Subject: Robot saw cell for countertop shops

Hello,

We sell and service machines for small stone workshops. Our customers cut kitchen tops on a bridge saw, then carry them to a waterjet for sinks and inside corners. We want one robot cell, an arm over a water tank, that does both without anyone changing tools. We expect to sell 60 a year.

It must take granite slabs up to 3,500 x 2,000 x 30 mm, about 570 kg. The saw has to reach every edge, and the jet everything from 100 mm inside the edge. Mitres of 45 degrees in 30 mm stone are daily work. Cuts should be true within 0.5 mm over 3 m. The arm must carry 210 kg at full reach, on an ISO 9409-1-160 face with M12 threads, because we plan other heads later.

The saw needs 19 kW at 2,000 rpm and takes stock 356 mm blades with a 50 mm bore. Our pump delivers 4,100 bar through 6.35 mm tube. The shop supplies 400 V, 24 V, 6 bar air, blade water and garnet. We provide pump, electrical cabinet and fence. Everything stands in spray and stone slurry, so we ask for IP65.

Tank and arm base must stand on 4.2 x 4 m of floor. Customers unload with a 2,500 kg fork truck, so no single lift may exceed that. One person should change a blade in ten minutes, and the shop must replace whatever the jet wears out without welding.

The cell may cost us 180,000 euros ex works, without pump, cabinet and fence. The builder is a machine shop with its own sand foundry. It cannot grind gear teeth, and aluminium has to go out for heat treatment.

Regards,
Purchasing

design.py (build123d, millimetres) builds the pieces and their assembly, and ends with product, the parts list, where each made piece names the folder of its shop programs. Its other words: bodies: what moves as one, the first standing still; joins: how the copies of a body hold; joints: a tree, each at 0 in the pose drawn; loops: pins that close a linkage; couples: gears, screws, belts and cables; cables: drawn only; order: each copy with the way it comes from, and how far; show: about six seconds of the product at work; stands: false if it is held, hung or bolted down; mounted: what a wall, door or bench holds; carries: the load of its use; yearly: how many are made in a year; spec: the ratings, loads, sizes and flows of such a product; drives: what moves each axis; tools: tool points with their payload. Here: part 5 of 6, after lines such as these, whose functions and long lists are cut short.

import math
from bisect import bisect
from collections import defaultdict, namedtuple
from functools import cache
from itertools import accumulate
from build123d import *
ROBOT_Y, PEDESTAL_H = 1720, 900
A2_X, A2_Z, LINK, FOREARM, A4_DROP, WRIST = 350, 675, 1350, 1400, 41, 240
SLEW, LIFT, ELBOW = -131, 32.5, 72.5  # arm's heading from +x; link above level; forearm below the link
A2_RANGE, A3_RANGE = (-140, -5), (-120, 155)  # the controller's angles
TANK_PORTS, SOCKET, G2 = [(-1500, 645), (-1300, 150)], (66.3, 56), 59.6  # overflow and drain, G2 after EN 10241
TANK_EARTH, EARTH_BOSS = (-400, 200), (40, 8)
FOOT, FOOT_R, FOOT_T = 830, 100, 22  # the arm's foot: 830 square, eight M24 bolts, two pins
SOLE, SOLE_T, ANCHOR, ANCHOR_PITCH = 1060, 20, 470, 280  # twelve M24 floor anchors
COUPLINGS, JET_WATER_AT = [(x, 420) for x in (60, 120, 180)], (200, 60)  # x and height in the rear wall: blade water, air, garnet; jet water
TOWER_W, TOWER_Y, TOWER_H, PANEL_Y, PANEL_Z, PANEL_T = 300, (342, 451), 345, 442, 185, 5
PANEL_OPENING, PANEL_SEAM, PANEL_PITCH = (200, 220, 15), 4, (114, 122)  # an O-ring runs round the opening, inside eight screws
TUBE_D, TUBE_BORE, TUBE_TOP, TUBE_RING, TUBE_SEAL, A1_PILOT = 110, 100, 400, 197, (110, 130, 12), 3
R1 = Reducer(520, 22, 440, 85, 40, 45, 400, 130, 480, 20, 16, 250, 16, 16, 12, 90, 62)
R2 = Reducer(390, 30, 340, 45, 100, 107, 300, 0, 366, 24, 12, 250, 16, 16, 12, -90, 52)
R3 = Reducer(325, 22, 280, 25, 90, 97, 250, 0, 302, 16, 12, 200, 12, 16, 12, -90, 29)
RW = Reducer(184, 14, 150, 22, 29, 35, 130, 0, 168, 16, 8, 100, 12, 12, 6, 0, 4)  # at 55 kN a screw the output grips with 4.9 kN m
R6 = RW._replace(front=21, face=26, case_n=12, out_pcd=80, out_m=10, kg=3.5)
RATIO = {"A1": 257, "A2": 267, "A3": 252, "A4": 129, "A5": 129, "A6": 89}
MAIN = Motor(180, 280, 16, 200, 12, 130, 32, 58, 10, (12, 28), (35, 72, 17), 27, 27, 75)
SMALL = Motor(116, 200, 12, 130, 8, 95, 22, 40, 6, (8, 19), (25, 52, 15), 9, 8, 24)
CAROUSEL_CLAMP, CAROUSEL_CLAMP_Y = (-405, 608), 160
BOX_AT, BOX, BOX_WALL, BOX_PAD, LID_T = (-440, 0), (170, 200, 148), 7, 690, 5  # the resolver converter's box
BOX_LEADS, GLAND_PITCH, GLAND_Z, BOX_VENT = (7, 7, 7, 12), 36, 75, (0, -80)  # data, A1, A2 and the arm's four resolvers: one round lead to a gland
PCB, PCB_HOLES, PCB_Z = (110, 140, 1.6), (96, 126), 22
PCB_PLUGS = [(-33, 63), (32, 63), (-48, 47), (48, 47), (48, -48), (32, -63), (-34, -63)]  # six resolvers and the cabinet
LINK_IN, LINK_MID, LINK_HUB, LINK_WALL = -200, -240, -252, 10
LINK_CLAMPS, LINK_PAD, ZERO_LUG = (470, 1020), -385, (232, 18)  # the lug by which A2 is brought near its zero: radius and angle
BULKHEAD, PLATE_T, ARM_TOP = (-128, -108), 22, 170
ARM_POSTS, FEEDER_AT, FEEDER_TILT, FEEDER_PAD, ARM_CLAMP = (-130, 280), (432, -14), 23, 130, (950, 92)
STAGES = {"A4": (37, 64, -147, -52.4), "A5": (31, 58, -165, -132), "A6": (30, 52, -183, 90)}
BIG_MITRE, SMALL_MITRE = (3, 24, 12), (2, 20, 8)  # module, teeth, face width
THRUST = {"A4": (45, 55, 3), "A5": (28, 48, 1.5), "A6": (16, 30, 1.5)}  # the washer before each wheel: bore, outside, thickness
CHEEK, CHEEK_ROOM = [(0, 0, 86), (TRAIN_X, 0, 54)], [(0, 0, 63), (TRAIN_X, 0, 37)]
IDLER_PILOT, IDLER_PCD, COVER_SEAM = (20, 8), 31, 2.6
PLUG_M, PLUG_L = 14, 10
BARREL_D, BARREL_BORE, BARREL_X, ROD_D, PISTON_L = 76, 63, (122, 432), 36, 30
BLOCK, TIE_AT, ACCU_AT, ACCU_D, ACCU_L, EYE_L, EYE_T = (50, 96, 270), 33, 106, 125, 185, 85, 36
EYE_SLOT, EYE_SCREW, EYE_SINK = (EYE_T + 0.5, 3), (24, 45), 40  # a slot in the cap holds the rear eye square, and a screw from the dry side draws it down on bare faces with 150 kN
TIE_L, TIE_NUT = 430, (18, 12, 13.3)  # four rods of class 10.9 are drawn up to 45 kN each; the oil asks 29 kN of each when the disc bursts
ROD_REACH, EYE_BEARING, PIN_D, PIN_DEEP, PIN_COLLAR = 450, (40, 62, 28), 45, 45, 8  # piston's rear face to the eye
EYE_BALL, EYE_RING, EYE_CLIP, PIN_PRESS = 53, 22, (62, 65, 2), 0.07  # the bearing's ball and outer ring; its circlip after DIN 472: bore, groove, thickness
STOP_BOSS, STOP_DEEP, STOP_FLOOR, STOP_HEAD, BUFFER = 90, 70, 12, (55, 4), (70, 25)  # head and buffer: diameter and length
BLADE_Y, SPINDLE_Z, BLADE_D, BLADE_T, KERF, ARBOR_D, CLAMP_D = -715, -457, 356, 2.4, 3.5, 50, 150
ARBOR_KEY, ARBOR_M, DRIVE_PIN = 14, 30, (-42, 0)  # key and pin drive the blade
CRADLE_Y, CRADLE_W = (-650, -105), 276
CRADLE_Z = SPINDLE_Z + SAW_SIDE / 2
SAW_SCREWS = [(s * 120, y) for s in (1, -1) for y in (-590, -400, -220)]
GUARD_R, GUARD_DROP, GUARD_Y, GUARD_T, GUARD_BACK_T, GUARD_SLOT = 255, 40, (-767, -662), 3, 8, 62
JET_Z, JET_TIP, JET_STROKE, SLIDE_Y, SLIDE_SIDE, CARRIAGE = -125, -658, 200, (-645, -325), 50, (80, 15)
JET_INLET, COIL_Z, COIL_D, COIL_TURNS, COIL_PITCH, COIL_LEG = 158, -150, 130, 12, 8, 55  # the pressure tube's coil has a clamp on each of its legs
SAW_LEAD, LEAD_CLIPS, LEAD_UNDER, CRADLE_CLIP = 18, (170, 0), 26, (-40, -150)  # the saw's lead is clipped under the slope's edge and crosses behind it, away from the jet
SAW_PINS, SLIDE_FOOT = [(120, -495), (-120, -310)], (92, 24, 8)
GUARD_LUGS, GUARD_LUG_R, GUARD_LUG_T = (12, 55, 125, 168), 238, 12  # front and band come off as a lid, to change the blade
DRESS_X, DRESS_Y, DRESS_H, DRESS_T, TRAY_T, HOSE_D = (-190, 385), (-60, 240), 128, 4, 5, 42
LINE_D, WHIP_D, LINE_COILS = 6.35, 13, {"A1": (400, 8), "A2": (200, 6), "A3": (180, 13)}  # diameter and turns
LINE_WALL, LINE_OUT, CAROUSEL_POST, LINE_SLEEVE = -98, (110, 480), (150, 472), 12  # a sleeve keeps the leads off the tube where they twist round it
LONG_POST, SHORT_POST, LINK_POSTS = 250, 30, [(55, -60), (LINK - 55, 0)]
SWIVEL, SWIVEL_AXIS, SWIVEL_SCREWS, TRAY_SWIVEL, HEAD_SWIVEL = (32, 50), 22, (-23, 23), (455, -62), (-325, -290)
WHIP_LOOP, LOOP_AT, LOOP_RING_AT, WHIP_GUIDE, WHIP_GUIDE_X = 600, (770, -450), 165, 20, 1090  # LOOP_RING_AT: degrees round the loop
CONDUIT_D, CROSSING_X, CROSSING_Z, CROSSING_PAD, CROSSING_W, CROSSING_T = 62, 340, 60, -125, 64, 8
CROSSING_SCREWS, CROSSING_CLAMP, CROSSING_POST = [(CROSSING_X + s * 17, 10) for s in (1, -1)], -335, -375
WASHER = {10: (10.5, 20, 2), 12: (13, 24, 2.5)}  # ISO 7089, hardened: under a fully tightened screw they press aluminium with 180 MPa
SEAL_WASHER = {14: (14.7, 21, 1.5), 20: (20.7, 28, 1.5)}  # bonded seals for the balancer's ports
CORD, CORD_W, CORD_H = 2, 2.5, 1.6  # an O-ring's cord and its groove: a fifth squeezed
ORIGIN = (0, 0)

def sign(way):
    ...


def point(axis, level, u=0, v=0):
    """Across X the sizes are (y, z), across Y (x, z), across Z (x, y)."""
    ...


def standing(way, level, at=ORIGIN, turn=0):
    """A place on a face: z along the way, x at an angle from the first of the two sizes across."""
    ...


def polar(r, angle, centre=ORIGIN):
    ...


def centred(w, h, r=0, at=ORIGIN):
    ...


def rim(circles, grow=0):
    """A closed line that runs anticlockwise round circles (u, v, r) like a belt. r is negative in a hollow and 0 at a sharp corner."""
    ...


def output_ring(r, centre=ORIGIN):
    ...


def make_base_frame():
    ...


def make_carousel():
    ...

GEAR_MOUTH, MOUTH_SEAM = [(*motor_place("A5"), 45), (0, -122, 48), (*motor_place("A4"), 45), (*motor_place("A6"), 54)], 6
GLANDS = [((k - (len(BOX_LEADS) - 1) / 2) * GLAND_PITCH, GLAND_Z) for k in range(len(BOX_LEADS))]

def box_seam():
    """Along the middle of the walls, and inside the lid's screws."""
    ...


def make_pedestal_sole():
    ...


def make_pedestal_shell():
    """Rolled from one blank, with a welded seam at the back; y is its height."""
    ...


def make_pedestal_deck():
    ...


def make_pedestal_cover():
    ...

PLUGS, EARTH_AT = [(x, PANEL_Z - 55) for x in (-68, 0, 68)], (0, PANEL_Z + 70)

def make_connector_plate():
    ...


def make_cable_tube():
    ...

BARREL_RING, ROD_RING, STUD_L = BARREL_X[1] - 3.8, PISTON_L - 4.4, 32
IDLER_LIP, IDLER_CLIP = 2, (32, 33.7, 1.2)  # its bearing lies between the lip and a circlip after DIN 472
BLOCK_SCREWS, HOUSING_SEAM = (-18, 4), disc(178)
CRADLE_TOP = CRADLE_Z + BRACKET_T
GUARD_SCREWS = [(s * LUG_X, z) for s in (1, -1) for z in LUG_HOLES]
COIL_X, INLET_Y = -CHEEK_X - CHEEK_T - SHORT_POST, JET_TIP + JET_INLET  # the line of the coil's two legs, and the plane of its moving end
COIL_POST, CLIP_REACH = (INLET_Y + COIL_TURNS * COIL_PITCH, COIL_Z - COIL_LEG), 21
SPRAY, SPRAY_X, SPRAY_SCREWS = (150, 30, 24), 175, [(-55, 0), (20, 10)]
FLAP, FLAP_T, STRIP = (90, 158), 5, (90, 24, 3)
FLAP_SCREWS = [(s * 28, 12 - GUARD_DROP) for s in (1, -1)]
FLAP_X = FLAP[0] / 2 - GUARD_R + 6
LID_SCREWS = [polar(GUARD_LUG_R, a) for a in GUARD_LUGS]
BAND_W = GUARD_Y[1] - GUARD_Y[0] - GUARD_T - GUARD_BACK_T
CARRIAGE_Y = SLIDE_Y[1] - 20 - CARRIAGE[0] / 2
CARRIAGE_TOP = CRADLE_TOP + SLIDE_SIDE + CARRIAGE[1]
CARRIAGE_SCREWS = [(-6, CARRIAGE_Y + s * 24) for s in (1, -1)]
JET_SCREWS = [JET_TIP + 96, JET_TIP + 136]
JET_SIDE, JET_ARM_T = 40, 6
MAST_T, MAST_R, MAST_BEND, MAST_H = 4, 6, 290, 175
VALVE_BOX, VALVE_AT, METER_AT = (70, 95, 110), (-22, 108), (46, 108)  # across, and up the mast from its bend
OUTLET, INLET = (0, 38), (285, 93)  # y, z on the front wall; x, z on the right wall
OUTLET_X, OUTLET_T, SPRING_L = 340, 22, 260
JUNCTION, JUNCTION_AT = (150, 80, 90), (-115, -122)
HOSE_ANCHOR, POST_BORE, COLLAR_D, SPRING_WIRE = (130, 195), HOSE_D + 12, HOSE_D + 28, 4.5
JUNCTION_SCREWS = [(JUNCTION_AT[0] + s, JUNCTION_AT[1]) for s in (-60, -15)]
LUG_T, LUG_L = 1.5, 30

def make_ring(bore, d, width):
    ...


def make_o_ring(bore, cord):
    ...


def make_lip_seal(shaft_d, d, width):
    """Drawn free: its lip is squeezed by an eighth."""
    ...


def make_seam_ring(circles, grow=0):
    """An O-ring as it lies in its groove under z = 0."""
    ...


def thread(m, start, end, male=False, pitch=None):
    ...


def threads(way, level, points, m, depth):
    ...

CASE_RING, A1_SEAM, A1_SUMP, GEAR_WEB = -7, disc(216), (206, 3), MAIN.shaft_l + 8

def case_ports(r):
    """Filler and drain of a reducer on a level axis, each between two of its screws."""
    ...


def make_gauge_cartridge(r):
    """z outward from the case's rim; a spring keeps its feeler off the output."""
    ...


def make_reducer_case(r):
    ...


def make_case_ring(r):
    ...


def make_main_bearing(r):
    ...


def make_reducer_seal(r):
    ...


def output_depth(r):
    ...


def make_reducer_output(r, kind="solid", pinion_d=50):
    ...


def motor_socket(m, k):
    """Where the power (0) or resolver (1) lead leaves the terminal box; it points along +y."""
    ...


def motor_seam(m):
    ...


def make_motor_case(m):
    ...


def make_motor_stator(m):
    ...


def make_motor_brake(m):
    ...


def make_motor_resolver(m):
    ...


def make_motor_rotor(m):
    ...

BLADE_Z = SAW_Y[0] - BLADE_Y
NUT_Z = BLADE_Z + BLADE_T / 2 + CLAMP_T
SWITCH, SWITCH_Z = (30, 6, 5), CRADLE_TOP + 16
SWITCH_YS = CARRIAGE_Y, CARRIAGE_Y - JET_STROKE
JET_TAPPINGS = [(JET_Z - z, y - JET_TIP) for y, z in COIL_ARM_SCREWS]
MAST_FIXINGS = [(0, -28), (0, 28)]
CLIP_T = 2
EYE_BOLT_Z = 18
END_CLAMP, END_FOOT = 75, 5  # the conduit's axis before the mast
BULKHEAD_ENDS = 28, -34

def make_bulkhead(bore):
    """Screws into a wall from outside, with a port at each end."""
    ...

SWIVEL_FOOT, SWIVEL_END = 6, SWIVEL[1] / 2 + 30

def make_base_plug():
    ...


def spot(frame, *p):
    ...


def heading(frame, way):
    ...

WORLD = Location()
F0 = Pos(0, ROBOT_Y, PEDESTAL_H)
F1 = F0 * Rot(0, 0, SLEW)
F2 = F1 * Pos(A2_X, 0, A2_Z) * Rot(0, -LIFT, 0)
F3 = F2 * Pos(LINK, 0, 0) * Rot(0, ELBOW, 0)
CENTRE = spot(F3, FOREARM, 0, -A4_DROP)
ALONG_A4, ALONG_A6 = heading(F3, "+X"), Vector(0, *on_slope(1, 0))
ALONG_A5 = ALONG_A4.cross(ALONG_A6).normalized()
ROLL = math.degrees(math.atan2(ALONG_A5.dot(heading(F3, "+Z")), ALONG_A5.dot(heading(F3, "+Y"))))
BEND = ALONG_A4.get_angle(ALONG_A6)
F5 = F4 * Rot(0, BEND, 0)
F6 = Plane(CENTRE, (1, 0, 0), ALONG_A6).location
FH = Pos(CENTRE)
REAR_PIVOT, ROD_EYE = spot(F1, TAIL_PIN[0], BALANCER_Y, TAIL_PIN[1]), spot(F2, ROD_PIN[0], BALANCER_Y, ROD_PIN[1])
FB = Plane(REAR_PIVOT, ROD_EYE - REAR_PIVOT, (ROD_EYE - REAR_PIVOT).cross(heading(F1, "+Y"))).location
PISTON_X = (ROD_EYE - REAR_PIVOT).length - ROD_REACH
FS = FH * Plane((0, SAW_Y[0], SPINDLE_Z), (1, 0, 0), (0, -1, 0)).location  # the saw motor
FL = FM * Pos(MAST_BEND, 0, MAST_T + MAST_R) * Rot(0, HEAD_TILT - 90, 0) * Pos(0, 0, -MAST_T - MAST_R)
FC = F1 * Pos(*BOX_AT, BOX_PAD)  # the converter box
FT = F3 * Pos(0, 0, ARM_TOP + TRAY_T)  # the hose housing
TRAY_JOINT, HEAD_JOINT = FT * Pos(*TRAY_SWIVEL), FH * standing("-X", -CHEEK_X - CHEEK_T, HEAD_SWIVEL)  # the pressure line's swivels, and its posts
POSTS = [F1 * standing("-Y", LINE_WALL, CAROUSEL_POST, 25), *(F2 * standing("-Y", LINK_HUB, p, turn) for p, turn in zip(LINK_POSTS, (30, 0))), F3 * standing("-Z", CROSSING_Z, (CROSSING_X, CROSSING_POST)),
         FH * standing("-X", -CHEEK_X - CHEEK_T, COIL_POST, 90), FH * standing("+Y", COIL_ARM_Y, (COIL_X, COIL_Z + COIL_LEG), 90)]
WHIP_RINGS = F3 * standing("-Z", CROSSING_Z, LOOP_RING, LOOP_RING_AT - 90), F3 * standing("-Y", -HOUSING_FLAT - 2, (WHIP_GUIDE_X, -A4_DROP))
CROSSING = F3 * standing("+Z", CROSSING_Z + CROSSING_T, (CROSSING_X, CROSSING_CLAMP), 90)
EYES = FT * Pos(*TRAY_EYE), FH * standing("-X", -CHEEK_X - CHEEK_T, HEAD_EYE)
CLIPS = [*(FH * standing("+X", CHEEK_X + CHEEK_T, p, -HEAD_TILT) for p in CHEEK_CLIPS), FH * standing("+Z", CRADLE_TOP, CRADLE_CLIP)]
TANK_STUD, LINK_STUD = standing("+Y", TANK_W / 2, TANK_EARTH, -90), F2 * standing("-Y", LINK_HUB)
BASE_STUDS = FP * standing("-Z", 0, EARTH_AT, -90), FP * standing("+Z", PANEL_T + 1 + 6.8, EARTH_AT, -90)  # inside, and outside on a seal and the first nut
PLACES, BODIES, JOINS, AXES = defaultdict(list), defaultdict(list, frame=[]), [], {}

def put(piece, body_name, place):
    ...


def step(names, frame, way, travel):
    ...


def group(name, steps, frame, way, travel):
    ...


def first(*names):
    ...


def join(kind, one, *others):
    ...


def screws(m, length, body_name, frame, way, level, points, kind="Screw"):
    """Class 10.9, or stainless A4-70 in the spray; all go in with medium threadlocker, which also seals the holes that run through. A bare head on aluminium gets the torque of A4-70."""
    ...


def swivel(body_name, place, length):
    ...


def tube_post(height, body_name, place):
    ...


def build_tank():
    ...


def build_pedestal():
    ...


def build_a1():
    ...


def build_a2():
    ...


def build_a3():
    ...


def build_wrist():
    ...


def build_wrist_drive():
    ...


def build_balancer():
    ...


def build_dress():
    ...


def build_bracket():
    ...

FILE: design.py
def build_saw():
    saw = [put("Saw motor case", "head", FS), put("Saw motor rotor", "spindle", FS), put("Saw motor stator", "head", FS * Pos(0, 0, -385)),
           *(put("Saw front bearing", "head", FS * Pos(0, 0, z)) for z in (-29, -52)), put("Saw rear bearing", "head", FS * Pos(0, 0, -434))]
    saw_pins = [join("press", put("Dowel 10x24", "head", FH * Pos(*p, CRADLE_Z - 14)), saw[0]) for p in SAW_PINS]
    flanges = [put("Blade flange", "spindle", FS * standing(way, BLADE_Z + sign(way) * BLADE_T / 2)) for way in ("-Z", "+Z")]
    hood, back_z = FH * Plane((0, GUARD_Y[0] + GUARD_T, SPINDLE_Z), (1, 0, 0), (0, -1, 0)).location, -BAND_W - GUARD_BACK_T
    front, back = put("Guard front", "head", hood), put("Guard back", "head", hood * Pos(0, 0, back_z))
    rolled = hood * Plane((-GUARD_R, 0, -BAND_W / 2), (0, 1, 0), (1, 0, 0)).location
    lugs = [put("Guard lug", "head", hood * Rot(0, 0, angle) * Pos(0, 0, -BAND_W)) for angle in GUARD_LUGS]
    band = join("weld", put("Guard band", "head", rolled), front, *lugs)  # MIG, ground flush
    steps, rear = [first(band), step(front, hood, "+Z", 20), step(lugs, hood, "-Z", 20)], [step(back, hood, "+Z", 110), screws(8, 20, "head", FH, "+Y", CRADLE_Y[0], GUARD_SCREWS)]
    nuts = lambda place, points: step([put("Lock nut M5", "head", place * standing("-Z", -GUARD_T, p)) for p in points], place, "-Z", 15)
    for side, place, length in ((steps, hood * Pos(SPRAY_X, 0, GUARD_T), 35), (rear, hood * standing("-Z", back_z, (SPRAY_X, 0)), 30)):
        nipple = Plane(spot(place, SPRAY[0] / 2, 0, SPRAY[2] / 2), (0, 0, 1), (1, 0, 0)).location
        side += [step(put("Spray block", "head", place), FH, "+X", 160), screws(5, length, "head", place, "+Z", SPRAY[2], SPRAY_SCREWS), step(put("Hose elbow", "head", nipple), FH, "+X", 20)]
    steps.append(nuts(PLACES["Spray block"][0], SPRAY_SCREWS))
    for place in (hood * Pos(FLAP_X, 0, GUARD_T), hood * Plane((-GUARD_R, 0, -BAND_W / 2), (0, 0, 1), (-1, 0, 0)).location):
        steps += [step(put("Splash flap", "head", place), place, "+Z", 15), step(put("Flap strip", "head", place * Pos(0, 0, FLAP_T)), place, "+Z", 15),
                  screws(5, 20, "head", place, "+Z", FLAP_T + STRIP[2], FLAP_SCREWS), nuts(place, FLAP_SCREWS)]
    pin = join("press", put("Dowel 10x16", "spindle", PLACES["Blade flange"][0] * standing("-Z", 12.5, DRIVE_PIN)), flanges[0])
    return [*group("saw motor", [first(*saw), step(saw_pins, FH, "+Z", 25)], FH, "-Z", 15), screws(12, 30, "head", FH, "-Z", CRADLE_Z - 18, SAW_SCREWS), *rear,
            *group("inner flange", [first(flanges[0]), step(pin, FS, "+Z", 20)], FS, "+Z", 85), step(put("Blade", "spindle", FS * Pos(0, 0, BLADE_Z)), FS, "+Z", 70),
            step(flanges[1], FS, "+Z", 70), step(put("Arbor nut", "spindle", FS * Pos(0, 0, NUT_Z)), FS, "+Z", 35), *group("guard lid", steps, hood, "+Z", 120),
            screws(8, 20, "head", hood, "-Z", back_z, LID_SCREWS), *swivel("head", HEAD_JOINT, 16), tube_post(SHORT_POST, "head", POSTS[4]), step(put("Eye bolt", "head", EYES[1]), FH, "-X", 20)]


ORDER = [*build_pedestal(), *build_a1(), *build_a2(), *build_a3(), *build_wrist(), *build_wrist_drive(), *build_balancer(), *build_dress(), *build_bracket(), *build_saw(), *build_tank()]


def copies(piece, solid):
    return [place * solid for place in PLACES[piece]]


# ================================================================ cables and hoses
def run(d, finish, *legs):
    """Each leg is a body, its frame and points in that frame."""
    through = [(name, spot(frame, *p)) for name, frame, *points in legs for p in points]
    ways = [(through[min(k + 1, len(through) - 1)][1] - p).normalized() + (p - through[max(k - 1, 0)][1]).normalized() if 0 < k < len(through) - 1 else
            through[1][1] - p if k == 0 else p - through[-2][1] for k, (_, p) in enumerate(through)]
    return {"d": d, "finish": finish, "through": [[name, [round(v, 1) for v in p], [round(v, 3) for v in w.normalized()]] for (name, p), w in zip(through, ways)]}


def into(axis, m, k):
    """The last leg of a motor's power (0) or resolver (1) lead."""
    x, y, z = motor_socket(m, k)
    return *AXES[f"{axis} rotor"], (x, y + 14, z), (x, y, z)


def up_the_tube(x, y, bend):
    return (x, y + bend + 40, 160 - bend), (x, y + 0.3 * bend, 160 - 0.7 * bend), (x, y, 175), (x, y, 220)


def out_of_tube(x, y):
    """Above the A1 tube the leads are strapped round the pressure tube's sleeve, and turn with it."""
    return "carousel", F0, (x, y, TUBE_TOP - 10), (x, y, TUBE_TOP + 25)


def from_lug(body_name, place, z=0):
    return body_name, place, (LUG_L, 0, z + 4), (LUG_L + 20, 0, z + 8)


def back(leg):
    return *leg[:2], *leg[:1:-1]


def coil(axis, centre, d, turns, start, hand, a, b):
    """Quarter turns about an axis from level a to b, in two halves: one for each of the bodies that it joins."""
    points = [point(axis, a + (b - a) * k / (4 * turns), *polar(d / 2, start + hand * 90 * k, centre)) for k in range(round(4 * turns) + 1)]
    return points[:len(points) // 2], points[len(points) // 2:]


def along(body_name, place, *spots):
    return body_name, place, *((x, 0, z) for x, z in spots)


def pressure_line():
    """From the pedestal to the jet. The coil on the head is free at mid-stroke and gives 100 each way against 58 N. That bends it with 170 MPa, which its two clamps keep from the cones."""
    steel, (outer, inner), (x, z), port = "stainless steel", BULKHEAD_ENDS, JET_WATER_AT, SWIVEL[1] / 2
    floor, plane, bend, ring_z = SOLE_T + LINE_D / 2 - PEDESTAL_H, LINE_WALL - LONG_POST, 32, WHIP_GUIDE / 2 + 22
    a1 = coil("Z", ORIGIN, *LINE_COILS["A1"], 0, -1, floor + 2, floor + 66)
    a2 = coil("Y", (A2_X, A2_Z), *LINE_COILS["A2"], 295, 1, plane, plane + 48)
    a3 = coil("Y", (LINK, 0), *LINE_COILS["A3"], 90, 1, LINK_HUB - SHORT_POST, CROSSING_POST)
    slide = coil("Y", (COIL_X - COIL_D / 2, COIL_Z), COIL_D, COIL_TURNS, 0, 1, COIL_POST[0], INLET_Y)
    post = lambda k, name: along(name, POSTS[k], *((s, SHORT_POST if k else LONG_POST) for s in (-12, 12)))
    riser = [("frame", F0, (0, 0, floor + 480), (0, 0, 0)),
             ("carousel", F1, (0, 0, TUBE_TOP), (0, 0, 432), (12, -3, 467), (42, -9, LINE_OUT[1]), (68, -12, LINE_OUT[1]), (98, -24, LINE_OUT[1]), (LINE_OUT[0], LINE_WALL - inner + 12, LINE_OUT[1]))]
    over_cheek = [polar(bend, a, (COIL_X + bend, COIL_Z + COIL_LEG + 16)) for a in range(180, -1, -30)] + [polar(bend, a, (COIL_X + 3 * bend, JET_Z + bend)) for a in range(180, 271, 30)]
    loop = lambda *spots: ("forearm", F3, *((*polar(WHIP_LOOP / 2, a, LOOP_AT), up) for a, up in spots))
    start, end = along("forearm", TRAY_JOINT, (SWIVEL_END, SWIVEL_AXIS), (SWIVEL_END + 40, SWIVEL_AXIS)), along("head", HEAD_JOINT, (SWIVEL_END + 40, SWIVEL_AXIS), (SWIVEL_END, SWIVEL_AXIS))
    return [
        run(LINE_D, steel, ("frame", F0, (x, FOOT / 2 + inner, z - PEDESTAL_H), (x, 330, z - PEDESTAL_H), (x, 170, floor + 6), *a1[0], *a1[1], (130, -130, floor + 80), (10, -70, floor + 170), (0, 0, floor + 340)),
            *riser, ("carousel", F1, (LINE_OUT[0], LINE_WALL - inner, LINE_OUT[1]))),
        run(LINE_SLEEVE, "black plastic", *riser),
        run(LINE_D, steel, ("carousel", F1, (LINE_OUT[0], LINE_WALL - outer, LINE_OUT[1]), (LINE_OUT[0], LINE_WALL - outer - 25, LINE_OUT[1]), (88, -280, 448), (104, -334, 451)), post(0, "carousel"), ("carousel", F1, (330, plane, 556), *a2[0]),
            ("link", F1, *a2[1]), post(1, "link"), ("link", F2, (112, -292, -25), (134, -348, 0), (182, -400, 25), (262, -394, 22), (310, -325, 8), (380, -285, 0), (800, -282, 0)), post(2, "link"),
            ("link", F2, (LINK + 5, -282, 2), (LINK + 42, -282, 45), *a3[0]), ("forearm", F2, *a3[1]), ("forearm", F3, (10, -380, -88), (140, -378, -40), (280, CROSSING_POST, 26)), post(3, "forearm"),
            ("forearm", F3, (390, -362, 30), (410, -315, 38), (410, -200, 110), (365, -105, 165), (372, -70, 192)), along("forearm", TRAY_JOINT, (-port - 20, SWIVEL_AXIS), (-port, SWIVEL_AXIS))),
        run(WHIP_D, "black rubber", start, ("forearm", F3, (640, -76, 180), (760, -120, 136)), loop((62, 86), (32, 56), (0, 42), (-45, 34), (-90, 30), (-135, 28), (-170, 28)), along("forearm", WHIP_RINGS[0], (-16, ring_z), (16, ring_z)),
            loop((135, 22), (105, 8), (90, -2)), along("forearm", WHIP_RINGS[1], (-100, ring_z), (-16, ring_z), (20, ring_z)), ("forearm", F3, (1200, -158, -50), (1330, -195, -98)), ("head", FH, (-137, 143, -176), (-141, 14, -266), (-130, -130, -289)), end),
        *(run(3, steel, (name, eye, (0, 0, EYE_BOLT_Z + 8), (0, 12, EYE_BOLT_Z + 8)), (*hose[:2], (SWIVEL_END + 10, -24, SWIVEL_AXIS + 8), (SWIVEL_END + 40, -WHIP_D / 2, SWIVEL_AXIS)))
          for name, eye, hose in zip(("forearm", "head"), EYES, (start, end))),  # lanyards
        run(LINE_D, steel, along("head", HEAD_JOINT, (-port, SWIVEL_AXIS), (-port - 14, SWIVEL_AXIS)), ("head", FH, (-128, COIL_POST[0] + 12, -278), (COIL_X, COIL_POST[0], -250)), post(4, "head"), ("head", FH, *slide[0]),
            ("jet", FH, *slide[1]), post(5, "jet"), ("jet", FH, *((u, INLET_Y, v) for u, v in over_cheek), (-26, INLET_Y, JET_Z))),
    ]


def from_coupling(k, x, y):
    """From the pedestal's rear wall, up through the deck and the A1 tube at x, y."""
    at, z = COUPLINGS[k][0], COUPLINGS[k][1] - PEDESTAL_H
    return ("frame", F0, (at, FOOT / 2 + BULKHEAD_ENDS[1], z), (at, 300, z), (0.6 * at, 60, z + 150), (x, y, -60), (x, y, 220)), out_of_tube(x, y)


def from_plug(k, x, y, bend):
    """From a plug on the base, forward and up through the A1 tube at x, y."""
    px, z = -PLUGS[k][0], PLUGS[k][1]
    return ("frame", F0, (px, PANEL_Y - 17, z), (px, 340, z - 6), *up_the_tube(x, y, bend)), out_of_tube(x, y)


def from_board(plug):
    return [(*PCB_PLUGS[plug], PCB_Z + up) for up in (10, 30)]


def from_gland(k, *inside):
    """Out of the converter box, from the points inside it."""
    return "carousel", FC, *inside, *((BOX[0] / 2 + out, *GLANDS[k]) for out in (-22, 20, 60))


def from_junction(y, z):
    x = JUNCTION_AT[0] - JUNCTION[0] / 2
    return "forearm", FT, (x, y, z), (x - 40, y, z)

def all_cables():
    black, orange, green, earth = "black rubber", "orange plastic", "green plastic", "#a8b82a plastic"
    mouth, front, top = (30, 70, 600), JUNCTION_AT[0] + JUNCTION[0] / 2, ARM_TOP + TRAY_T
    guide, clamp = LINK_PAD - 53, Vector(CAROUSEL_CLAMP[0], CAROUSEL_CLAMP_Y + 53, CAROUSEL_CLAMP[1])
    branch = (CROSSING_X - 22, -232, 128)  # where the tool's and the feeder's lines have left the conduit
    lean = Vector(*polar(45, 33)[:1], 0, polar(45, 33)[1])
    feeder = F3 * standing("+Y", FEEDER_PAD, FEEDER_AT, -FEEDER_TILT)
    end = lambda *levels, u=0, w=0: ("head", FL, *((METER_AT[1] + h, METER_AT[0] + u, w - END_CLAMP) for h in levels))  # in the end clamp
    water_tee = (160, -500, -235)
    under = lambda u, w: ("head", FL, (VALVE_AT[1] - VALVE_BOX[2] / 2, VALVE_AT[0] + u, w), (VALVE_AT[1] - VALVE_BOX[2] / 2 - 25, VALVE_AT[0] + u, w - 2))
    spray_x, side, port = SPRAY_X + SPRAY[0] / 2 + 15, -SLIDE_SIDE / 2, CRADLE_TOP + 30
    along_clip = lambda place: ("head", place, *((x, CLIP_REACH, SAW_LEAD / 2 + CLIP_T + 1) for x in (-20, 20)))
    to_port = lambda y, z: [(side - 42, y - math.copysign(28, y - CARRIAGE_Y), z + 16), (side - 12, y, z), (side, y, z)]
    to_switch = lambda y, way: [(side - 10, y + way * 50, SWITCH_Z + 24), (side - 2.5, y + way * 26, SWITCH_Z), (side - 2.5, y + way * SWITCH[0] / 2, SWITCH_Z)]
    slide_lines = [(6, "blue plastic", -29, -70, [(-76, -490, -250), *to_port(SLIDE_Y[0] + 14, port)]), (6, "blue plastic", -20, -58, [(-68, -416, -236), *to_port(SLIDE_Y[1] - 14, port + 8)]),  # back and out
                   (6, "blue plastic", -11, -47, [(-60, -432, -250), *to_port(SLIDE_Y[1] - 14, port - 14)]),  # the brake's release
                   (3, black, -4, -37, [(-42, -480, -230), *to_switch(SWITCH_YS[1], 1)]), (3, black, 1, -30, [(-35, -462, -230), *to_switch(SWITCH_YS[0], -1)])]
    return [
        run(12, orange, *from_plug(0, -14, 36, 60), ("carousel", F1, (-22, -42, 490), (-45, -62, 580), (-55, -48, 630)), into("A1", MAIN, 0)),
        run(12, orange, *from_plug(0, -20, -34, 70), ("carousel", F1, (66, 36, 490), (170, 120, 600), (230, 160, 770), (330, 175, 815), (435, 178, 800)), into("A2", MAIN, 0)),
        run(20, orange, *from_plug(0, 12, 30, 85), ("carousel", F1, (-22, 8, 500), mouth)),
        run(18, orange, *from_plug(2, 30, 13, 110), ("carousel", F1, (-18, 32, 500), mouth)),
        run(6, black, *from_plug(2, 38, -4, 130), ("carousel", F1, (-10, 48, 500), mouth)),
        *(run(d, finish, *from_coupling(k, x, y), ("carousel", F1, (u, v, 500), mouth))
          for k, (d, finish, x, y, u, v) in enumerate(((14, black, 14, -28, 22, 44), (7, "blue plastic", 27, -26, 9, 54), (9, "red plastic", 28, -14, 3, 44)))),
        run(8, earth, from_lug("frame", BASE_STUDS[0]), ("frame", F0, (-20, 400, 165), (-14, 330, 160), *up_the_tube(-3, 41, 30)), out_of_tube(-3, 41), ("carousel", F1, (-12, -14, 520), mouth)),
        run(8, earth, from_lug("link", LINK_STUD), ("link", F2, (76, -300, 0), (80, -350, -4), (120, -400, -28), (200, guide, -60))),
        run(8, earth, from_lug("frame", TANK_STUD, EARTH_BOSS[1]), ("frame", WORLD, (-430, 1160, 40), (-560, 1200, 5), (-560, 2200, 5), (-300, 2280, 5), (-110, 2255, 120), (-110, 2190, 700), (-110, 2190, 1040), (-50, 2183, 1082)),
            back(from_lug("frame", BASE_STUDS[1]))),
        run(BOX_LEADS[0], green, *from_plug(1, -24, 24, 45), ("carousel", F1, (4, -40, 560), (-10, -42, 700), (-110, -52, 755)), back(from_gland(0, *from_board(6), (0, -56, GLAND_Z)))),
        run(BOX_LEADS[1], green, from_gland(1, *from_board(0), (-22, 30, 80), (10, -10, 80)), ("carousel", F1, (-180, -18, 745), (-50, -25, 720), (-28, -38, 640), (-45, -36, 606)), into("A1", MAIN, 1)),
        run(BOX_LEADS[2], green, from_gland(2, *from_board(1), (24, 34, 72), (40, 20, GLAND_Z)), ("carousel", F1, (-120, 10, 745), (20, 0, 690), (150, 60, 700), (250, 120, 800), (420, 140, 800)), into("A2", MAIN, 1)),
        run(BOX_LEADS[3], green, from_gland(3), ("carousel", F1, (-130, 50, 750), (-10, 30, 715), (20, 35, 640), mouth)),
        *(run(4, green, ("carousel", FC, *from_board(k), (30, 50, 78), from_gland(3)[2])) for k in range(2, 6)),
        run(CONDUIT_D, black, ("carousel", F1, mouth, (22, 95, 715), (-70, 145, 800), (-215, 195, 745), clamp + lean, clamp - lean, (-545, 150, 545), (-600, 0, 520), (-560, -200, 480), (-400, -390, 440), (-100, -440, 420), (250, -440, 470)),
            ("link", F2, (200, guide, -60), (LINK_CLAMPS[0] - 45, guide, 0), (LINK_CLAMPS[0] + 45, guide, 0), (LINK_CLAMPS[1] - 45, guide, 0), (LINK_CLAMPS[1] + 45, guide, 0)),
            ("forearm", F3, (-50, -480, -150), (5, -590, -25), (135, -650, 65), (280, -580, 108), (335, -450, 120)), along("forearm", CROSSING, (-30, 53), (16, 53)),
            ("forearm", F3, branch, (258, -152, 160), (135, -120, 210), (front + 40, -128, top + 54), (front, -128, top + 54))),
        *(run(d, finish, ("forearm", F3, (front, y, top + up), (60, y, top + up - 2), (165, y + 10, 160 + up - 14), (215 - 14 * k, -40, 150), (210 - 14 * k, 120, 150), (160, 240 + 30 * (1 - k), 140)), into("A3", MAIN, k))
          for k, d, finish, y, up in ((0, 12, orange, -104, 12), (1, 7, green, -90, 20))),
        *(run(d, finish, from_junction(y - 12 * k, z), ("forearm", F3, *[(-356 + 24 * k, *p) for p in way]), into(axis, SMALL, k))
          for axis, y, z, way in (("A6", -95, 25, [(-95, 150)]), ("A5", -118, 45, [(-140, 130), (-140, -20)]), ("A4", -142, 65, [(-160, 150), (-145, 20), (-100, -20), (-60, -23), (-32, -24), (-12, -36)]))
          for k, d, finish in ((0, 8, orange), (1, 6, green))),
        run(HOSE_D, black, ("forearm", F3, (CROSSING_X, -300, 122), (330, -215, 165), (304, -140, 238)),
            ("forearm", FT, (INLET[0] + 2, -70, INLET[1] - 1), (INLET[0], -30, INLET[1]), (276, 80, 88), (235, 155, 64), (HOSE_ANCHOR[0] + 35, HOSE_ANCHOR[1] - 3, 44), (*HOSE_ANCHOR, 43),
             *((*polar(HOSE_ANCHOR[1] / 2, a, (-60, HOSE_ANCHOR[1] / 2)), 40) for a in range(90, 271, 30)), (0, *OUTLET), (60, *OUTLET), (OUTLET_X, *OUTLET), (DRESS_X[1] + 12, *OUTLET)),
            ("forearm", F3, (500, 0, 203), (740, 3, 145), (ARM_CLAMP[0] - 30, 0, ARM_CLAMP[1] + 43), (ARM_CLAMP[0] + 20, 0, ARM_CLAMP[1] + 43), (1080, 36, 175), (1150, 152, 178), (1190, 202, 60), (1222, 204, -100), (1295, 207, -207)),
            ("head", FH, (192, -100, -175), (180, -235, -130), (140, -315, -15), (78, -344, 116), (52, -441, 198), (46, -523, 145)), end(0, -20)),
        run(7, "white plastic", ("forearm", feeder, (100, 0, 42), (130, 0, 42)),
            ("forearm", F3, (630, 165, -62), (700, 130, 20), (770, 70, 135), (930, 44, 150), (1062, 76, 186), (1150, 180, 196), (1205, 230, 60), (1238, 232, -95), (1305, 236, -190)),
            ("head", FH, (212, -105, -152), (202, -222, -108), (168, -305, -10), (112, -362, 110), (92, -412, 176)), ("head", FL, (METER_AT[1] + 90, METER_AT[0] + 8, MAST_T + 24), (METER_AT[1] + 68, METER_AT[0], MAST_T + 24))),
        run(7, "white plastic", ("head", FL, (METER_AT[1] - 85, METER_AT[0], MAST_T + 24), (METER_AT[1] - 100, METER_AT[0] + 8, MAST_T + 26)),
            ("head", FH, (92, -436, -14), (92, -474, -22), (70, -490, -95), (60, -520, -170), (56, -580, -175)),
            ("jet", FH, (50, JET_TIP + 45, JET_Z + 25), (22, JET_TIP + 66, JET_Z + 78), (0, JET_TIP + 90, JET_Z + 56), (0, JET_TIP + 90, JET_Z + 32))),
        *(run(d, "red plastic", ("forearm", F3, branch, (300 + 12 * k, -150, 122), (244 + 12 * k, -100, 146), (234 + 12 * k, -45, 156), (234 + 12 * k, 110, 156), (255 + 30 * k, 195, 135 - 20 * k), (285 + 20 * k, 190, 62)),
              ("forearm", feeder, (-100, 6 * k - 3, 42))) for k, d in enumerate((9, 6))),  # garnet, and the feeder's lead
        *pressure_line(),
        *(run(d, finish, end(-20, -45, u=-10, w=w), ("head", FH, (28, y, -20)), back(under(u, w - 72))) for d, finish, y, u, w in ((7, "blue plastic", -524, 12, 9), (6, black, -543, 12, -9))),
        run(6, "blue plastic", under(8, -12), ("head", FH, (10, -475, -32), (62, -478, -18), (84, -455, 15), (78, -436, 48), (62, -431, 66))),
        run(6, "blue plastic", under(25, -20), ("head", FH, (45, -478, -62), (74, -465, -140), (74, -452, -230), (50, -415, -220)), ("jet", FH, (44, -430, -150), (19, JET_TIP + 213, JET_Z))),
        *(run(d, finish, under(u, -19), ("head", FH, (x, -478, -60), (x - 4, -470, -125), *way)) for d, finish, u, x, way in slide_lines),
        run(SAW_LEAD, black, end(-20, -34, u=4, w=6), ("head", FH, (68, -524, -24), (110, -496, -66), (119, -452, -108)), *(along_clip(place) for place in CLIPS[:2]),
            ("head", FH, (128, -222, -322), (116, -166, -338), (62, -132, -340)), back(along_clip(CLIPS[2])), ("head", FH, (-130, -136, -340), (-205, -170, -370), (-250, -235, -420), (-222, -295, -451)),
            ("head", FS, (-165, 0, -340), (-145, 0, -340))),
        run(14, black, end(-20, -50, u=6, w=-11), ("head", FH, (82, -545, -40), (138, -525, -105), water_tee)),
        *(run(14, black, ("head", FH, water_tee, (175, -512, -280), (spray_x - 25, (y - 520) / 2 - 25, -322), (spray_x, y, SPINDLE_Z + 80), (spray_x, y, SPINDLE_Z + 30))) for y in (GUARD_Y[0] - SPRAY[2] / 2, GUARD_Y[1] + SPRAY[2] / 2)),
    ]


# ================================================================ pieces, joints and drives
def made(name, material, finish, **more):
    return {name: {"folder": name.lower().replace(" ", "_"), "material": material, "finish": finish, **more}}


def bought(name, sold_as, finish, kg=None, material="steel", **more):
    return {name: {"bought": sold_as, "finish": finish, "material": material, **({"grams": round(kg * 1000)} if kg else {}), **more}}


ORANGE, BLACK, GREY, SILVER = "#ea5f14 paint", "#1b1c20 paint", "#a9a6aa paint", "#b4b2b0 paint"
FKM = "brown rubber", None, "rubber FKM"
S235, IRON, A356, AL, SS, ALLOY = "mild steel S235", "ductile iron", "aluminium A356", "aluminium 6061-T6", "stainless steel 304", "alloy steel 42CrMo4"
MADE = [
    (S235, GREY, ["Tank floor", "Front wall", "Rear wall", "End wall", "Comb", "Cross web", "Comb guide", "Skid web", "Skid foot", "Cross skid", "Fork tube"]),
    (S235, "steel", ["Wear plate", "Lap strip"]),
    ("galvanised steel DX51D", "zinc steel", ["Slat"]),
    ("plywood", "plywood", ["Front board", "Back board"]),
    (S235, BLACK, ["Pedestal sole", "Pedestal shell", "Pedestal deck", "Connector plate", "Wrist shield", "Head mast", "Conduit arm"]),
    ("ABS", "black plastic", ["Pedestal cover", "Hose cover"]),
    (IRON, BLACK, ["Base frame"]),
    (IRON, ORANGE, ["Carousel", "Link arm"]),
    (IRON, SILVER, ["Neck"]),
    (A356, ORANGE, ["Forearm"]),  # forearm and fork go out for heat treatment to T6 before they are machined
    (A356, SILVER, ["Fork", "Wrist cover"]),
    (A356, BLACK, ["Converter box"]),
    (AL, ORANGE, ["Motor plate"]),
    (AL, SILVER, ["Wrist housing"]),
    (AL, BLACK, ["Box lid", "Hose tray"]),
    (AL, "black anodised aluminium", ["Spray block"]),
    (AL, "aluminium", ["Shield block", "Head spacer", "Hose outlet", "Hose stop", "Neck spacer"]),
    ("FR4", "green plastic", ["Converter board"]),
    ("steel C45", BLACK, ["Balancer eye", "Balancer cap", "Balancer barrel", "Balancer block"]),
    ("steel C45", "blackened steel", ["Balancer piston", "Idler post", "Gear spacer", "Pressure ring"]),
    ("steel C45", "chrome", ["Cable tube"]),
    (ALLOY, "chrome", ["Balancer rod"]),
    (ALLOY, "nickel", ["Balancer pin", "Stop pin", "Tool flange"]),
    ("case-hardening steel 16MnCr5", "steel", ["A4 pinion", "A5 pinion", "A6 pinion", "A4 wheel", "A5 wheel", "A6 wheel", "Train gear", "Idler gear"]),
    ("hardened shaft steel", "steel", ["A4 shaft", "A5 shaft", "A6 shaft", "Cross shaft"]),
    (SS, "stainless steel", ["Bracket slope", "Bracket cheek", "Coil cheek", "Bracket cradle", "Bracket lug", "Blade flange", "Flap strip", "Jet arm", "Coil arm", "Pin cap", "Cross sleeve"]),
    (S235, "#ff7a12 paint", ["Guard front", "Guard back", "Guard band", "Guard lug"]),
    ("rubber", "black rubber", ["Splash flap"]),
    ("acetal (POM)", "black plastic", ["Hose ring"]),
    ("phenolic laminate", "brown plastic", ["A4 liner", "A5 liner"]),
    ("phosphor bronze", "phosphor bronze", ["A4 bush", "A5 bush"]),
    ("spring steel", "spring steel", ["Hose spring"]),
]


def all_pieces():
    pieces = {}
    for material, finish, names in MADE:
        for name in names:
            pieces |= made(name, material, finish)
    pieces["Balancer rod"]["threads"] = [thread(24, (0, 0, ROD_REACH - EYE_L + 7), (0, 0, ROD_REACH - EYE_L + STUD_L), male=True)]
    pieces["Balancer eye"]["threads"] = threads("+X", EYE_L, [ORIGIN], 24, 38)
    standard = {"Screw": "ISO4762", "Bolt": "ISO4017", "Dowel": "ISO2338", "Nut": "ISO4032", "Washer": "ISO7089"}
    for name in PLACES:
        kind, size = (name.split() + [""])[:2]
        if kind in standard:
            pieces[name] = {"bought": f"{standard[kind]} {size}"}
            if kind != "Dowel" and size.startswith(("M5", "M6", "M8x16", "M8x20", "M12x30")):
                pieces[name] = {"bought": f"{standard[kind]} {size} A4", "finish": "stainless steel", "material": "stainless steel 316"}
            elif kind == "Screw":
                pieces[name]["finish"] = "zinc steel"
        elif kind == "Bearing":
            pieces |= {name: {"bought": f"BEARING {size}"}} if size == "6002" else bought(name, {"GE40": "spherical plain bearing GE40 UK-2RS, PTFE-lined and sealed"}.get(size, f"deep groove ball bearing {size}-2RS"), "steel")
        elif kind == "Key":
            pieces |= bought(name, f"parallel key DIN 6885 A {size}", "steel")
    for axis, r in (("A1", R1), ("A2", R2), ("A3", R3), ("A4", RW), ("A5", RW), ("A6", R6)):
        sold, paint = f"cycloidal reducer {r.flange} mm {RATIO[axis]}:1 for {axis}, {'oil bath' if r in (R1, R2) else 'grease bath' if r is R3 else 'closed and greased'}", {"A1": BLACK, "A2": ORANGE, "A3": ORANGE}.get(axis, SILVER)
        tappings = {} if axis == "A4" else {"threads": threads("+Z", r.face, output_ring(r), r.out_m, output_depth(r))}
        ports = {"threads": [thread(PLUG_M, p.position, spot(p, 0, 0, -16)) for p in case_ports(r)]} if case_ports(r) else {}
        pieces |= bought(f"{axis} reducer case", sold, paint, **ports) | bought(f"{axis} gauge cartridge", sold, "zinc steel") | bought(f"{axis} reducer output", sold, "steel", r.kg, **tappings)
        pieces |= bought(f"{axis} reducer bearing", sold, "steel") | bought(f"{axis} reducer seal", sold, *FKM) | bought(f"{axis} reducer O-ring", sold, *FKM)
        pieces |= bought("A1 reducer face ring", sold, *FKM) if r is R1 else {}
        pieces |= bought(f"{axis} reducer input" if r in (RW, R6) else f"{axis} input gear", sold, "steel")
    for size, m, sold in (("Main motor", MAIN, "AC servomotor 400 V 6 kW with shaft seal, resolver and 24 V brake of 50 N m"), ("Wrist motor", SMALL, "AC servomotor 400 V 2.5 kW with shaft seal, resolver and 24 V brake of 12 N m")):
        for part, finish, share in (("case", BLACK, 0.24), ("rotor", "steel", 0.26), ("stator", "copper", 0.36), ("brake", "blackened steel", 0.1), ("resolver", "brass", 0.01), ("bearing", "steel", 0.015)):
            pieces |= bought(f"{size} {part}", sold, finish, share * m.kg)
        pieces |= bought(f"{size} O-ring", sold, *FKM)
        pieces[f"{size} rotor"]["threads"] = threads("+Z", m.shaft_l, [ORIGIN], *m.centre)
    saw, slide, feeder = "saw motor 400 V 19 kW 2000 rpm with thermistor", "guided rodless air cylinder 25 x 200, 6 bar, with spring-applied, air-released brake and two 24 V end switches", "abrasive mini hopper with 24 V metering valve"
    stud, port = [thread(12, (0, 0, 0), (0, 0, -18), male=True)], [thread(14, (0, 0, 0), (0, 0, -12), male=True)]
    bulkhead = [thread(20, (0, 0, 0), (0, 0, -20), male=True)]
    o_ring = lambda name, circles, grow=0: bought(name, f"O-ring {round(rim(circles, grow).length / math.pi - CORD)} x {CORD}", *FKM)
    for row in [
        bought("Saw motor case", saw, "#b9b8ae paint", 16), bought("Saw motor stator", saw, "copper", 27), bought("Saw front bearing", saw, "steel", 0.6), bought("Saw rear bearing", saw, "steel", 0.5),
        bought("Saw motor rotor", saw, "steel", 21, threads=[thread(ARBOR_M, (0, 0, NUT_Z - 4), (0, 0, NUT_Z + ARBOR_M + 2), male=True, pitch=2)]),
        bought("Arbor nut", "arbor collar nut M30x2 left-hand", "brass", material="bronze", threads=[thread(ARBOR_M, (0, 0, 0), (0, 0, ARBOR_M), pitch=2)]),  # 150 N m, and the cut tightens it; the thread is listed without its hand
        bought("Blade", "segmented diamond saw blade 356 x 50 with pin hole", "#e4ded6 paint"),
        bought("Slide body", slide, "aluminium", 1.8, "aluminium"), bought("Slide switch", slide, "black plastic", material="PA6"),
        bought("Slide carriage", slide, "aluminium", 0.3, "aluminium", threads=threads("+Z", CARRIAGE_TOP, CARRIAGE_SCREWS, 8, 13)),
        bought("Jet", "abrasive waterjet cutting head 4100 bar with normally closed air-operated valve", "stainless steel", 2, "stainless steel",
               threads=threads("+X", JET_SIDE / 2, [(0, y - JET_TIP) for y in JET_SCREWS], 8, 14) + threads("-X", -JET_SIDE / 2, JET_TAPPINGS, 6, 13)),
        bought("Valve box", "air valve island 24 V IP67 with pressure switch and two sensor inputs, for slide, slide brake, jet and abrasive", "black plastic", 1.2, "aluminium", threads=threads("-Z", 0, MAST_FIXINGS, 6, 13)),
        bought("Junction box", "junction box 400 V IP67 with keyed plugs for four motors and resolvers", "black plastic", 1.5, "aluminium", threads=threads("-Z", 0, [(x - JUNCTION_AT[0], 0) for x, _ in JUNCTION_SCREWS], 6, 13)),
        bought("Abrasive valve", "abrasive pinch valve, air-operated, normally closed", "white plastic", 0.4, "aluminium", threads=threads("-Z", 0, MAST_FIXINGS, 6, 13)),
        bought("Feeder frame", feeder, "aluminium", 0.8, "aluminium"), bought("Feeder glass", feeder, "#a8766a plastic", 0.4, "PC"),
        bought("Hose clamp 62", "conduit clamp NW 52 with M12 stud", "black plastic", 0.2, "PA6", threads=stud), bought("Hose clamp 42", "conduit clamp NW 36 with M12 stud", "black plastic", 0.1, "PA6", threads=stud),
        bought("Hose guide", "guide ring 22 with M12 stud", "stainless steel", material="stainless steel 304", threads=stud),
        bought("Eye bolt", "eye bolt DIN 580 M8", "stainless steel", material="stainless steel 316", threads=[thread(8, (0, 0, 0), (0, 0, -13), male=True)]),
        bought("Lead clip", "rubber-lined clip DIN 3016, 18 x 15", "black plastic", material="stainless steel 304"),
        bought("Hose end clamp", "conduit end clamp NW 36 with strain relief", "black plastic", material="PA6"),
        bought("Hose coupling", "bulkhead hose coupling M20x1.5, 16 bar", "brass", material="brass", threads=bulkhead),
        bought("Pressure bulkhead", "bulkhead coupling M20x1.5 for coned tube 6.35, 4200 bar", "stainless steel", material="stainless steel 316", threads=bulkhead),
        *(bought(f"Swivel {part}", "straight waterjet swivel 4200 bar with foot", "stainless steel", material="stainless steel 316") for part in ("body", "stem")),
        *(bought(f"Tube post {h}", f"stand-off clamp for tube 6.35, {h} high, with M12 stud", "zinc steel", threads=stud) for h in (LONG_POST, SHORT_POST)),
        bought("Stop buffer", "polyurethane bush {} x {} x {}, 90 Shore A".format(PIN_D, *BUFFER), "black rubber", material="TPU"),
        bought("Type plate", "self-adhesive aluminium rating plate", "aluminium", material="aluminium"),
        bought("Flange clamp", "split flange clamp 200 for a dress pack", "black plastic", 1.1, "aluminium"),
        bought("Accumulator", "diaphragm accumulator 0.75 l 330 bar", BLACK, threads=[thread(20, (0, 0, 0), (0, 0, -16), male=True)]),
        bought("Rod seal", "rod seal and guide ring 36 x 50 x 16", "brass", material="bronze"), bought("Tube seal", "lip seal 110 x 130 x 12", *FKM), bought("Neck seal", "lip seal 45 x 75 x 8", *FKM),
        bought("A3 input seal", "lip seal 35 x 52 x 7 with dust lip", *FKM),
        bought("Shaft seal", "lip seal 45 x 68 x 8", *FKM), bought("Piston seal", "piston seal 63 x 52 x 4.2, PTFE slide ring on an O-ring, 400 bar", *FKM),
        bought("Guide band", "guide band 63 x 59.9 x 4, split, bronze-filled PTFE", "brown plastic", material="PTFE", flexible=True),
        bought("Pressure gauge", "pressure gauge 40, 400 bar, damped, M14x1.5 at the back", "stainless steel", 0.1, "stainless steel", threads=port),
        bought("Vent", "membrane vent M6, IP67", "stainless steel", material="stainless steel", threads=[thread(6, (0, 0, 0), (0, 0, -8), male=True)]),
        *(bought(f"Pull dowel {size}", f"dowel with pulling thread ISO 8735 {size}", "steel") for size in ("16x32", "6x20")),
        *({name: {"bought": f"ORING {size}"}} for name, size in (("Barrel seal", "72x2"), ("Rod O-ring", "32x2"), ("Tube O-ring", "106x2"), ("A4 bush O-ring", "30.5x2"), ("A5 bush O-ring", "16.5x2"))),
        o_ring("Cover O-ring", CHEEK_ROOM, COVER_SEAM), o_ring("Plate O-ring", GEAR_MOUTH, MOUTH_SEAM), o_ring("Housing O-ring", HOUSING_SEAM), o_ring("Box O-ring", box_seam()),
        o_ring("Panel O-ring", centred(*PANEL_OPENING), PANEL_SEAM),
        bought("Screw M24x45", "socket head cap screw ISO 4762 M24x45, class 10.9, with thread lock", "zinc steel", threads=[thread(EYE_SCREW[0], (0, 0, 0), (0, 0, -EYE_SCREW[1]), male=True)]),
        bought("Tie nut", "all-metal lock nut ISO 7042 M12, class 10", "zinc steel", threads=[thread(12, (0, 0, 0), (0, 0, TIE_NUT[2]))]),
        *(bought(f"Seal washer M{m}", "bonded seal washer {} x {} x {}, 400 bar".format(*size), "zinc steel") for m, size in SEAL_WASHER.items()),
        *(bought(f"Washer M{m}", f"hardened washer ISO 7089 M{m}, 300 HV", "zinc steel") for m in WASHER),
        {"Tie rod": {"bought": f"ROD M12x{TIE_L} 10.9"}, "Lock nut M5": {"bought": "ISO7040 M5", "finish": "stainless steel", "material": "stainless steel 316"}},
        bought("Oil plug", "magnetic socket plug DIN 906 M14x1.5", "zinc steel", threads=[thread(PLUG_M, (0, 0, 0), (0, 0, -PLUG_L), male=True)]),
        bought("Rupture plug", "rupture disc plug M14x1.5, 330 bar", "zinc steel", threads=port),
        bought("Fill coupling", "self-closing filling coupling M14x1.5, 400 bar", "zinc steel", threads=port),
        bought("Shaft washer M8", "washer DIN 440 R 9 x 28 x 3", "zinc steel"), bought("Shaft washer M6", "washer DIN 9021 6.4 x 18 x 1.6", "zinc steel"),
        bought("Shaft washer M5", "washer DIN 440 R 5.5 x 18 x 2", "zinc steel"),
        bought("Seal washer M8", "bonded seal washer 8.7 x 14 x 1", "stainless steel", material="stainless steel"),
        bought("A4 thrust washer", "support ring DIN 988 SS 45 x 55 x 3", "steel"),
        *(bought(f"{axis} thrust washer", "PTFE-lined thrust washer {} x {} x {}".format(*THRUST[axis]), "brass", material="bronze") for axis in ("A5", "A6")),
        *(bought(f"Circlip {bore}", f"circlip DIN 472 {bore} x {t}", "blackened steel", material="spring steel", flexible=True) for bore, _, t in (IDLER_CLIP, EYE_CLIP)),
        bought("Earth lug", "ring lug M8 for 16 mm2", "copper", material="copper"),
        bought("Earth stud", "weld-on earthing boss 40 with M8 stud", "stainless steel", material="stainless steel 304", threads=[thread(8, (0, 0, EARTH_BOSS[1]), (0, 0, EARTH_BOSS[1] + 11), male=True)]),
        bought("Tank socket", "weld-in socket G2", GREY, material=S235, threads=[thread(G2, (0, 0, 0), (0, 0, SOCKET[1]), pitch=2.309)]),
        bought("Drain plug", "square-head plug R2", "brass", material="brass", threads=[thread(G2, (0, 0, 0), (0, 0, -24), male=True, pitch=2.309)]),
        bought("Hose collar", "split spring collar for conduit NW 36", "black plastic", material="PA6"),
        bought("Base plug", "keyed bulkhead connector, size 40, IP67, with flange gasket", "aluminium", 0.4, "aluminium"),
        *(bought(f"Gland {lead}", f"cable gland M20 IP68 with O-ring, for one lead of {span}", "black plastic", material="PA6", threads=[thread(20, (0, 0, 0), (0, 0, -6), male=True)])
          for lead, span in ((7, "5 to 9"), (12, "9 to 13"))),
        bought("Hose elbow", "hose elbow M14x1.5", "black plastic", material="PA6", threads=[thread(14, (0, 0, 0), (0, 0, -14), male=True)]),
        bought("A4 needle bearing", "sealed needle bearing HK2818-RS", "steel"), bought("A5 needle bearing", "sealed needle bearing HK1514-RS", "steel"),
        bought("Small mitre gear", "carburised mitre gear module 2, 20 teeth, bore 15 with flat and pin hole", "steel"),
        *(bought(name, f"carburised mitre gear module {m}, {z} teeth, hub, tips and bore finished to order", "steel") for name, (m, z, _) in (("A5 mitre gear", BIG_MITRE), ("A5 crown gear", BIG_MITRE), ("A6 mitre gear", SMALL_MITRE))),
        bought("Slab", "stone slab 3200 x 1450 x 20", "#efe6cc plastic", 220, "stone", prop=True),
    ]:
        pieces |= row
    return pieces


def hinge(name, on, moves, at, axis, span=None, now=0):
    """span and now are the controller's angles; the range counts from the pose as drawn."""
    return {"name": name, "type": "hinge", "on": on, "moves": moves, "at": list(at), "axis": list(axis), **({"range": [round(v - now, 1) for v in span]} if span else {})}


def all_joints():
    left = heading(F1, "+Y")
    return [hinge("A1", "frame", "carousel", F1.position, (0, 0, 1), (-185, 185), SLEW + 90), hinge("A2", "carousel", "link", F2.position, left, A2_RANGE, -LIFT),
            hinge("A3", "link", "forearm", F3.position, left, A3_RANGE, ELBOW), hinge("A4", "forearm", "neck", CENTRE, ALONG_A4, (-350, 350), ROLL),
            hinge("A5", "neck", "fork", CENTRE, ALONG_A5, (-122.5, 122.5), BEND),  # the arm's own range; toward the shield's corners the controller stops it at 85
            hinge("A6", "fork", "head", CENTRE, ALONG_A6, (-350, 350)),
            hinge("spindle", "head", "spindle", FS.position, (0, 1, 0)),  # the rim enters the stone downward and throws the slurry at the flaps
            {"name": "jet slide", "type": "slide", "on": "head", "moves": "jet", "at": list(spot(FH, 0, CARRIAGE_Y, CARRIAGE_TOP)), "axis": [0, -1, 0], "range": [0, JET_STROKE]},
            hinge("balancer pivot", "carousel", "barrel", REAR_PIVOT, left, (-2, 26)),
            {"name": "balancer stroke", "type": "slide", "on": "barrel", "moves": "rod", "at": list(spot(FB, PISTON_X, 0, 0)), "axis": list(heading(FB, "+X")),
             "range": [round(BARREL_X[0] + 16 - PISTON_X, 1), round(BARREL_X[1] - PISTON_L - PISTON_X, 1)]},
            *(hinge(name, on, name, place.position, heading(place, "+Z")) for name, (on, place) in AXES.items())]


def couple(follows, drive, ratio, follower, driver, **more):
    return {"follows": follows, "drive": drive, "ratio": ratio, "between": [follower, driver], **more}


def all_couples():
    """The reducers' ratios stand without their sign, and without the share that a wrist shaft gets from the joints it passes."""
    return [*(couple(f"{a} rotor", a, RATIO[a], f"{a} input gear-1", f"{a} reducer output-1", unit=True) for a in ("A1", "A2", "A3")),
            *(couple(name, a, RATIO[a], f"{a} reducer input-1", f"{a} reducer output-1", unit=True) for a, name in (("A4", "A4 shaft"), ("A5", "A5 input"), ("A6", "A6 input"))),
            couple("A5 shaft", "A5 input", 1, "A5 mitre gear-1", "A5 crown gear-1"),
            couple("A6 end shaft", "A6 input", 1, "Small mitre gear-3", "Small mitre gear-1"), couple("A6 idler", "A6 end shaft", 1, "Idler gear-1", "Train gear-2"),
            couple("A6 cross shaft", "A6 idler", 1, "Train gear-1", "Idler gear-1"), couple("A6 shaft", "A6 cross shaft", -1, "A6 mitre gear-1", "Small mitre gear-2"),
            *(couple(f"{a} rotor", f"{a} shaft", -large / small, f"{a} pinion-1", f"{a} wheel-1") for a, (small, large, _, _) in STAGES.items())]


def all_drives():
    drives = []
    for k, (axis, speed) in enumerate(zip(RATIO, (105, 101, 107, 136, 129, 206))):
        m, size, gain = (MAIN, "Main motor", 0.85 * RATIO[axis]) if k < 3 else (SMALL, "Wrist motor", 0.8 * RATIO[axis] * STAGES[axis][1] / STAGES[axis][0])
        drives.append({"joint": axis, "by": [f"{size} case-{k % 3 + 1}", f"{size} rotor-{k % 3 + 1}"], "rated": round(m.rated * gain), "peak": round(m.peak * gain), "speed": speed, "brake": True})
    drives[4]["with"], drives[5]["with"] = "A4", "A5"  # the shafts run through the joints before them; A6 turns with A4 too
    return [*drives, {"joint": "spindle", "by": ["Saw motor case-1", "Saw motor rotor-1"], "rated": 90, "peak": 180, "speed": 12000},
            {"joint": "jet slide", "by": ["Slide body-1", "Slide carriage-1"], "rated": 250, "peak": 290, "speed": 300, "brake": True}]


def reach(last, centre, tilt=0, swap=0):
    """The six axes, counted from the pose as drawn and nearest to the last ones, for the wrist centre at a point. tilt leans the blade; swap 180 brings the jet down."""
    to, forearm = Vector(centre) - F0.position, math.hypot(FOREARM, A4_DROP)
    slew, out, up = math.degrees(math.atan2(to.Y, to.X)), math.hypot(to.X, to.Y) - A2_X, to.Z - A2_Z
    angle = lambda a, b, c: math.degrees(math.acos((a * a + b * b - c * c) / (2 * a * b)))
    lift = math.degrees(math.atan2(up, out)) + angle(LINK, math.hypot(out, up), forearm)
    elbow = 180 - angle(LINK, forearm, math.hypot(out, up)) - math.degrees(math.atan2(A4_DROP, FOREARM))
    along, side = (heading((Rot(0, 0, slew) * Rot(0, elbow - lift, 0)).inverse() * Rot(tilt, 0, 0) * F6, way) for way in ("+Z", "+X"))
    twist = lambda frame, x: math.degrees(math.atan2(x.dot(heading(frame, "+Z")), x.dot(heading(frame, "+Y"))))
    near = lambda value, axis: last[axis] + (value - last[axis] + 180) % 360 - 180
    ways = []
    for flip in (1, -1):
        roll, bend = math.degrees(math.atan2(flip * along.Y, -flip * along.Z)), flip * math.degrees(math.acos(along.X))
        spin = twist(Rot(roll, 0, 0) * Rot(0, bend, 0), side) - twist(F5, heading(F6, "+X")) + swap
        ways.append(dict(zip(RATIO, (slew - SLEW, LIFT - lift, elbow - ELBOW, near(roll - ROLL, "A4"), bend - BEND, near(spin, "A6")))))
    return {axis: round(v, 2) for axis, v in min(ways, key=lambda w: abs(w["A4"] - last["A4"])).items()}

def show():
    x, y, z = CENTRE
    legs = [*((0.25, 0, (x + 200 * k, y, z + 3)) for k in range(1, 8)), (0.4, 0, (x + 1500, y, z + 300)), (0.6, 0, (100, y + 150, z + 368), 45), (0.3, 0, (400, y + 150, z + 368), 45),
            (1, 0, (700, -50, z + 520), 0, 180), (0.7, JET_STROKE, (700, -50, z + 223), 0, 180), *((0.2, JET_STROKE, (*polar(250, -30 * k, (450, -50)), z + 223), 0, 180) for k in range(1, 4)),
            (0.7, 0, (100, y, z + 520), 0, 180)]
    moves, last = [], dict.fromkeys(RATIO, 0)
    for k, (seconds, stroke, *target) in enumerate(legs):
        last = reach(last, *target)
        moves.append({"move": last | {"jet slide": stroke, "spindle": 240 * min(k + 1, 11)}, "seconds": seconds, "steady": seconds <= 0.3})
    return [*moves, {"move": reach(dict.fromkeys(RATIO, 0), (x, y, z + 300)), "seconds": 1.2}, {"move": dict.fromkeys(RATIO, 0), "seconds": 0.4}]


if __name__ == "__main__":
    assembly = Compound(children=[
        *copies("Pedestal sole", make_pedestal_sole()),  # Pedestal sole
        *copies("Pedestal deck", make_pedestal_deck()),  # Pedestal deck
        *copies("Pedestal shell", make_pedestal_shell()),  # Pedestal shell
        *copies("Pedestal cover", make_pedestal_cover()),  # Pedestal cover
        *copies("Hose coupling", make_bulkhead(10)),  # Hose coupling
        *copies("Pressure bulkhead", make_bulkhead(2)),  # Pressure bulkhead
        *copies("Carousel", make_carousel()),  # Carousel
        *copies("Base frame", make_base_frame()),  # Base frame
        *copies("Tube seal", make_lip_seal(*TUBE_SEAL)),  # Tube seal
        *copies("Tube O-ring", make_o_ring(106, CORD)),  # Tube O-ring
        *copies("A1 reducer face ring", make_seam_ring(A1_SEAM)),  # A1 reducer face ring
        *copies("A1 reducer case", make_reducer_case(R1)),  # A1 reducer case
        *copies("A1 reducer output", make_reducer_output(R1, "hollow")),  # A1 reducer output
        *copies("A1 reducer bearing", make_main_bearing(R1)),  # A1 reducer bearing
        *copies("A1 reducer seal", make_reducer_seal(R1)),  # A1 reducer seal
        *copies("A1 reducer O-ring", make_case_ring(R1)),  # A1 reducer O-ring
        *copies("A1 gauge cartridge", make_gauge_cartridge(R1)),  # A1 gauge cartridge
        *copies("Cable tube", make_cable_tube()),  # Cable tube
        *copies("Connector plate", make_connector_plate()),  # Connector plate
        *copies("Panel O-ring", make_seam_ring(centred(*PANEL_OPENING), PANEL_SEAM)),  # Panel O-ring
        *copies("Base plug", make_base_plug()),  # Base plug
        *copies("Main motor case", make_motor_case(MAIN)),  # Main motor case
        *copies("Main motor rotor", make_motor_rotor(MAIN)),  # Main motor rotor
        *copies("Main motor stator", make_motor_stator(MAIN)),  # Main motor stator
        *copies("Main motor brake", make_motor_brake(MAIN)),  # Main motor brake
        *copies("Main motor resolver", make_motor_resolver(MAIN)),  # Main motor resolver
        *copies("Main motor bearing", make_ring(*MAIN.bearing)),  # Main motor bearing
        *copies("Main motor O-ring", make_seam_ring(motor_seam(MAIN))),  # Main motor O-ring
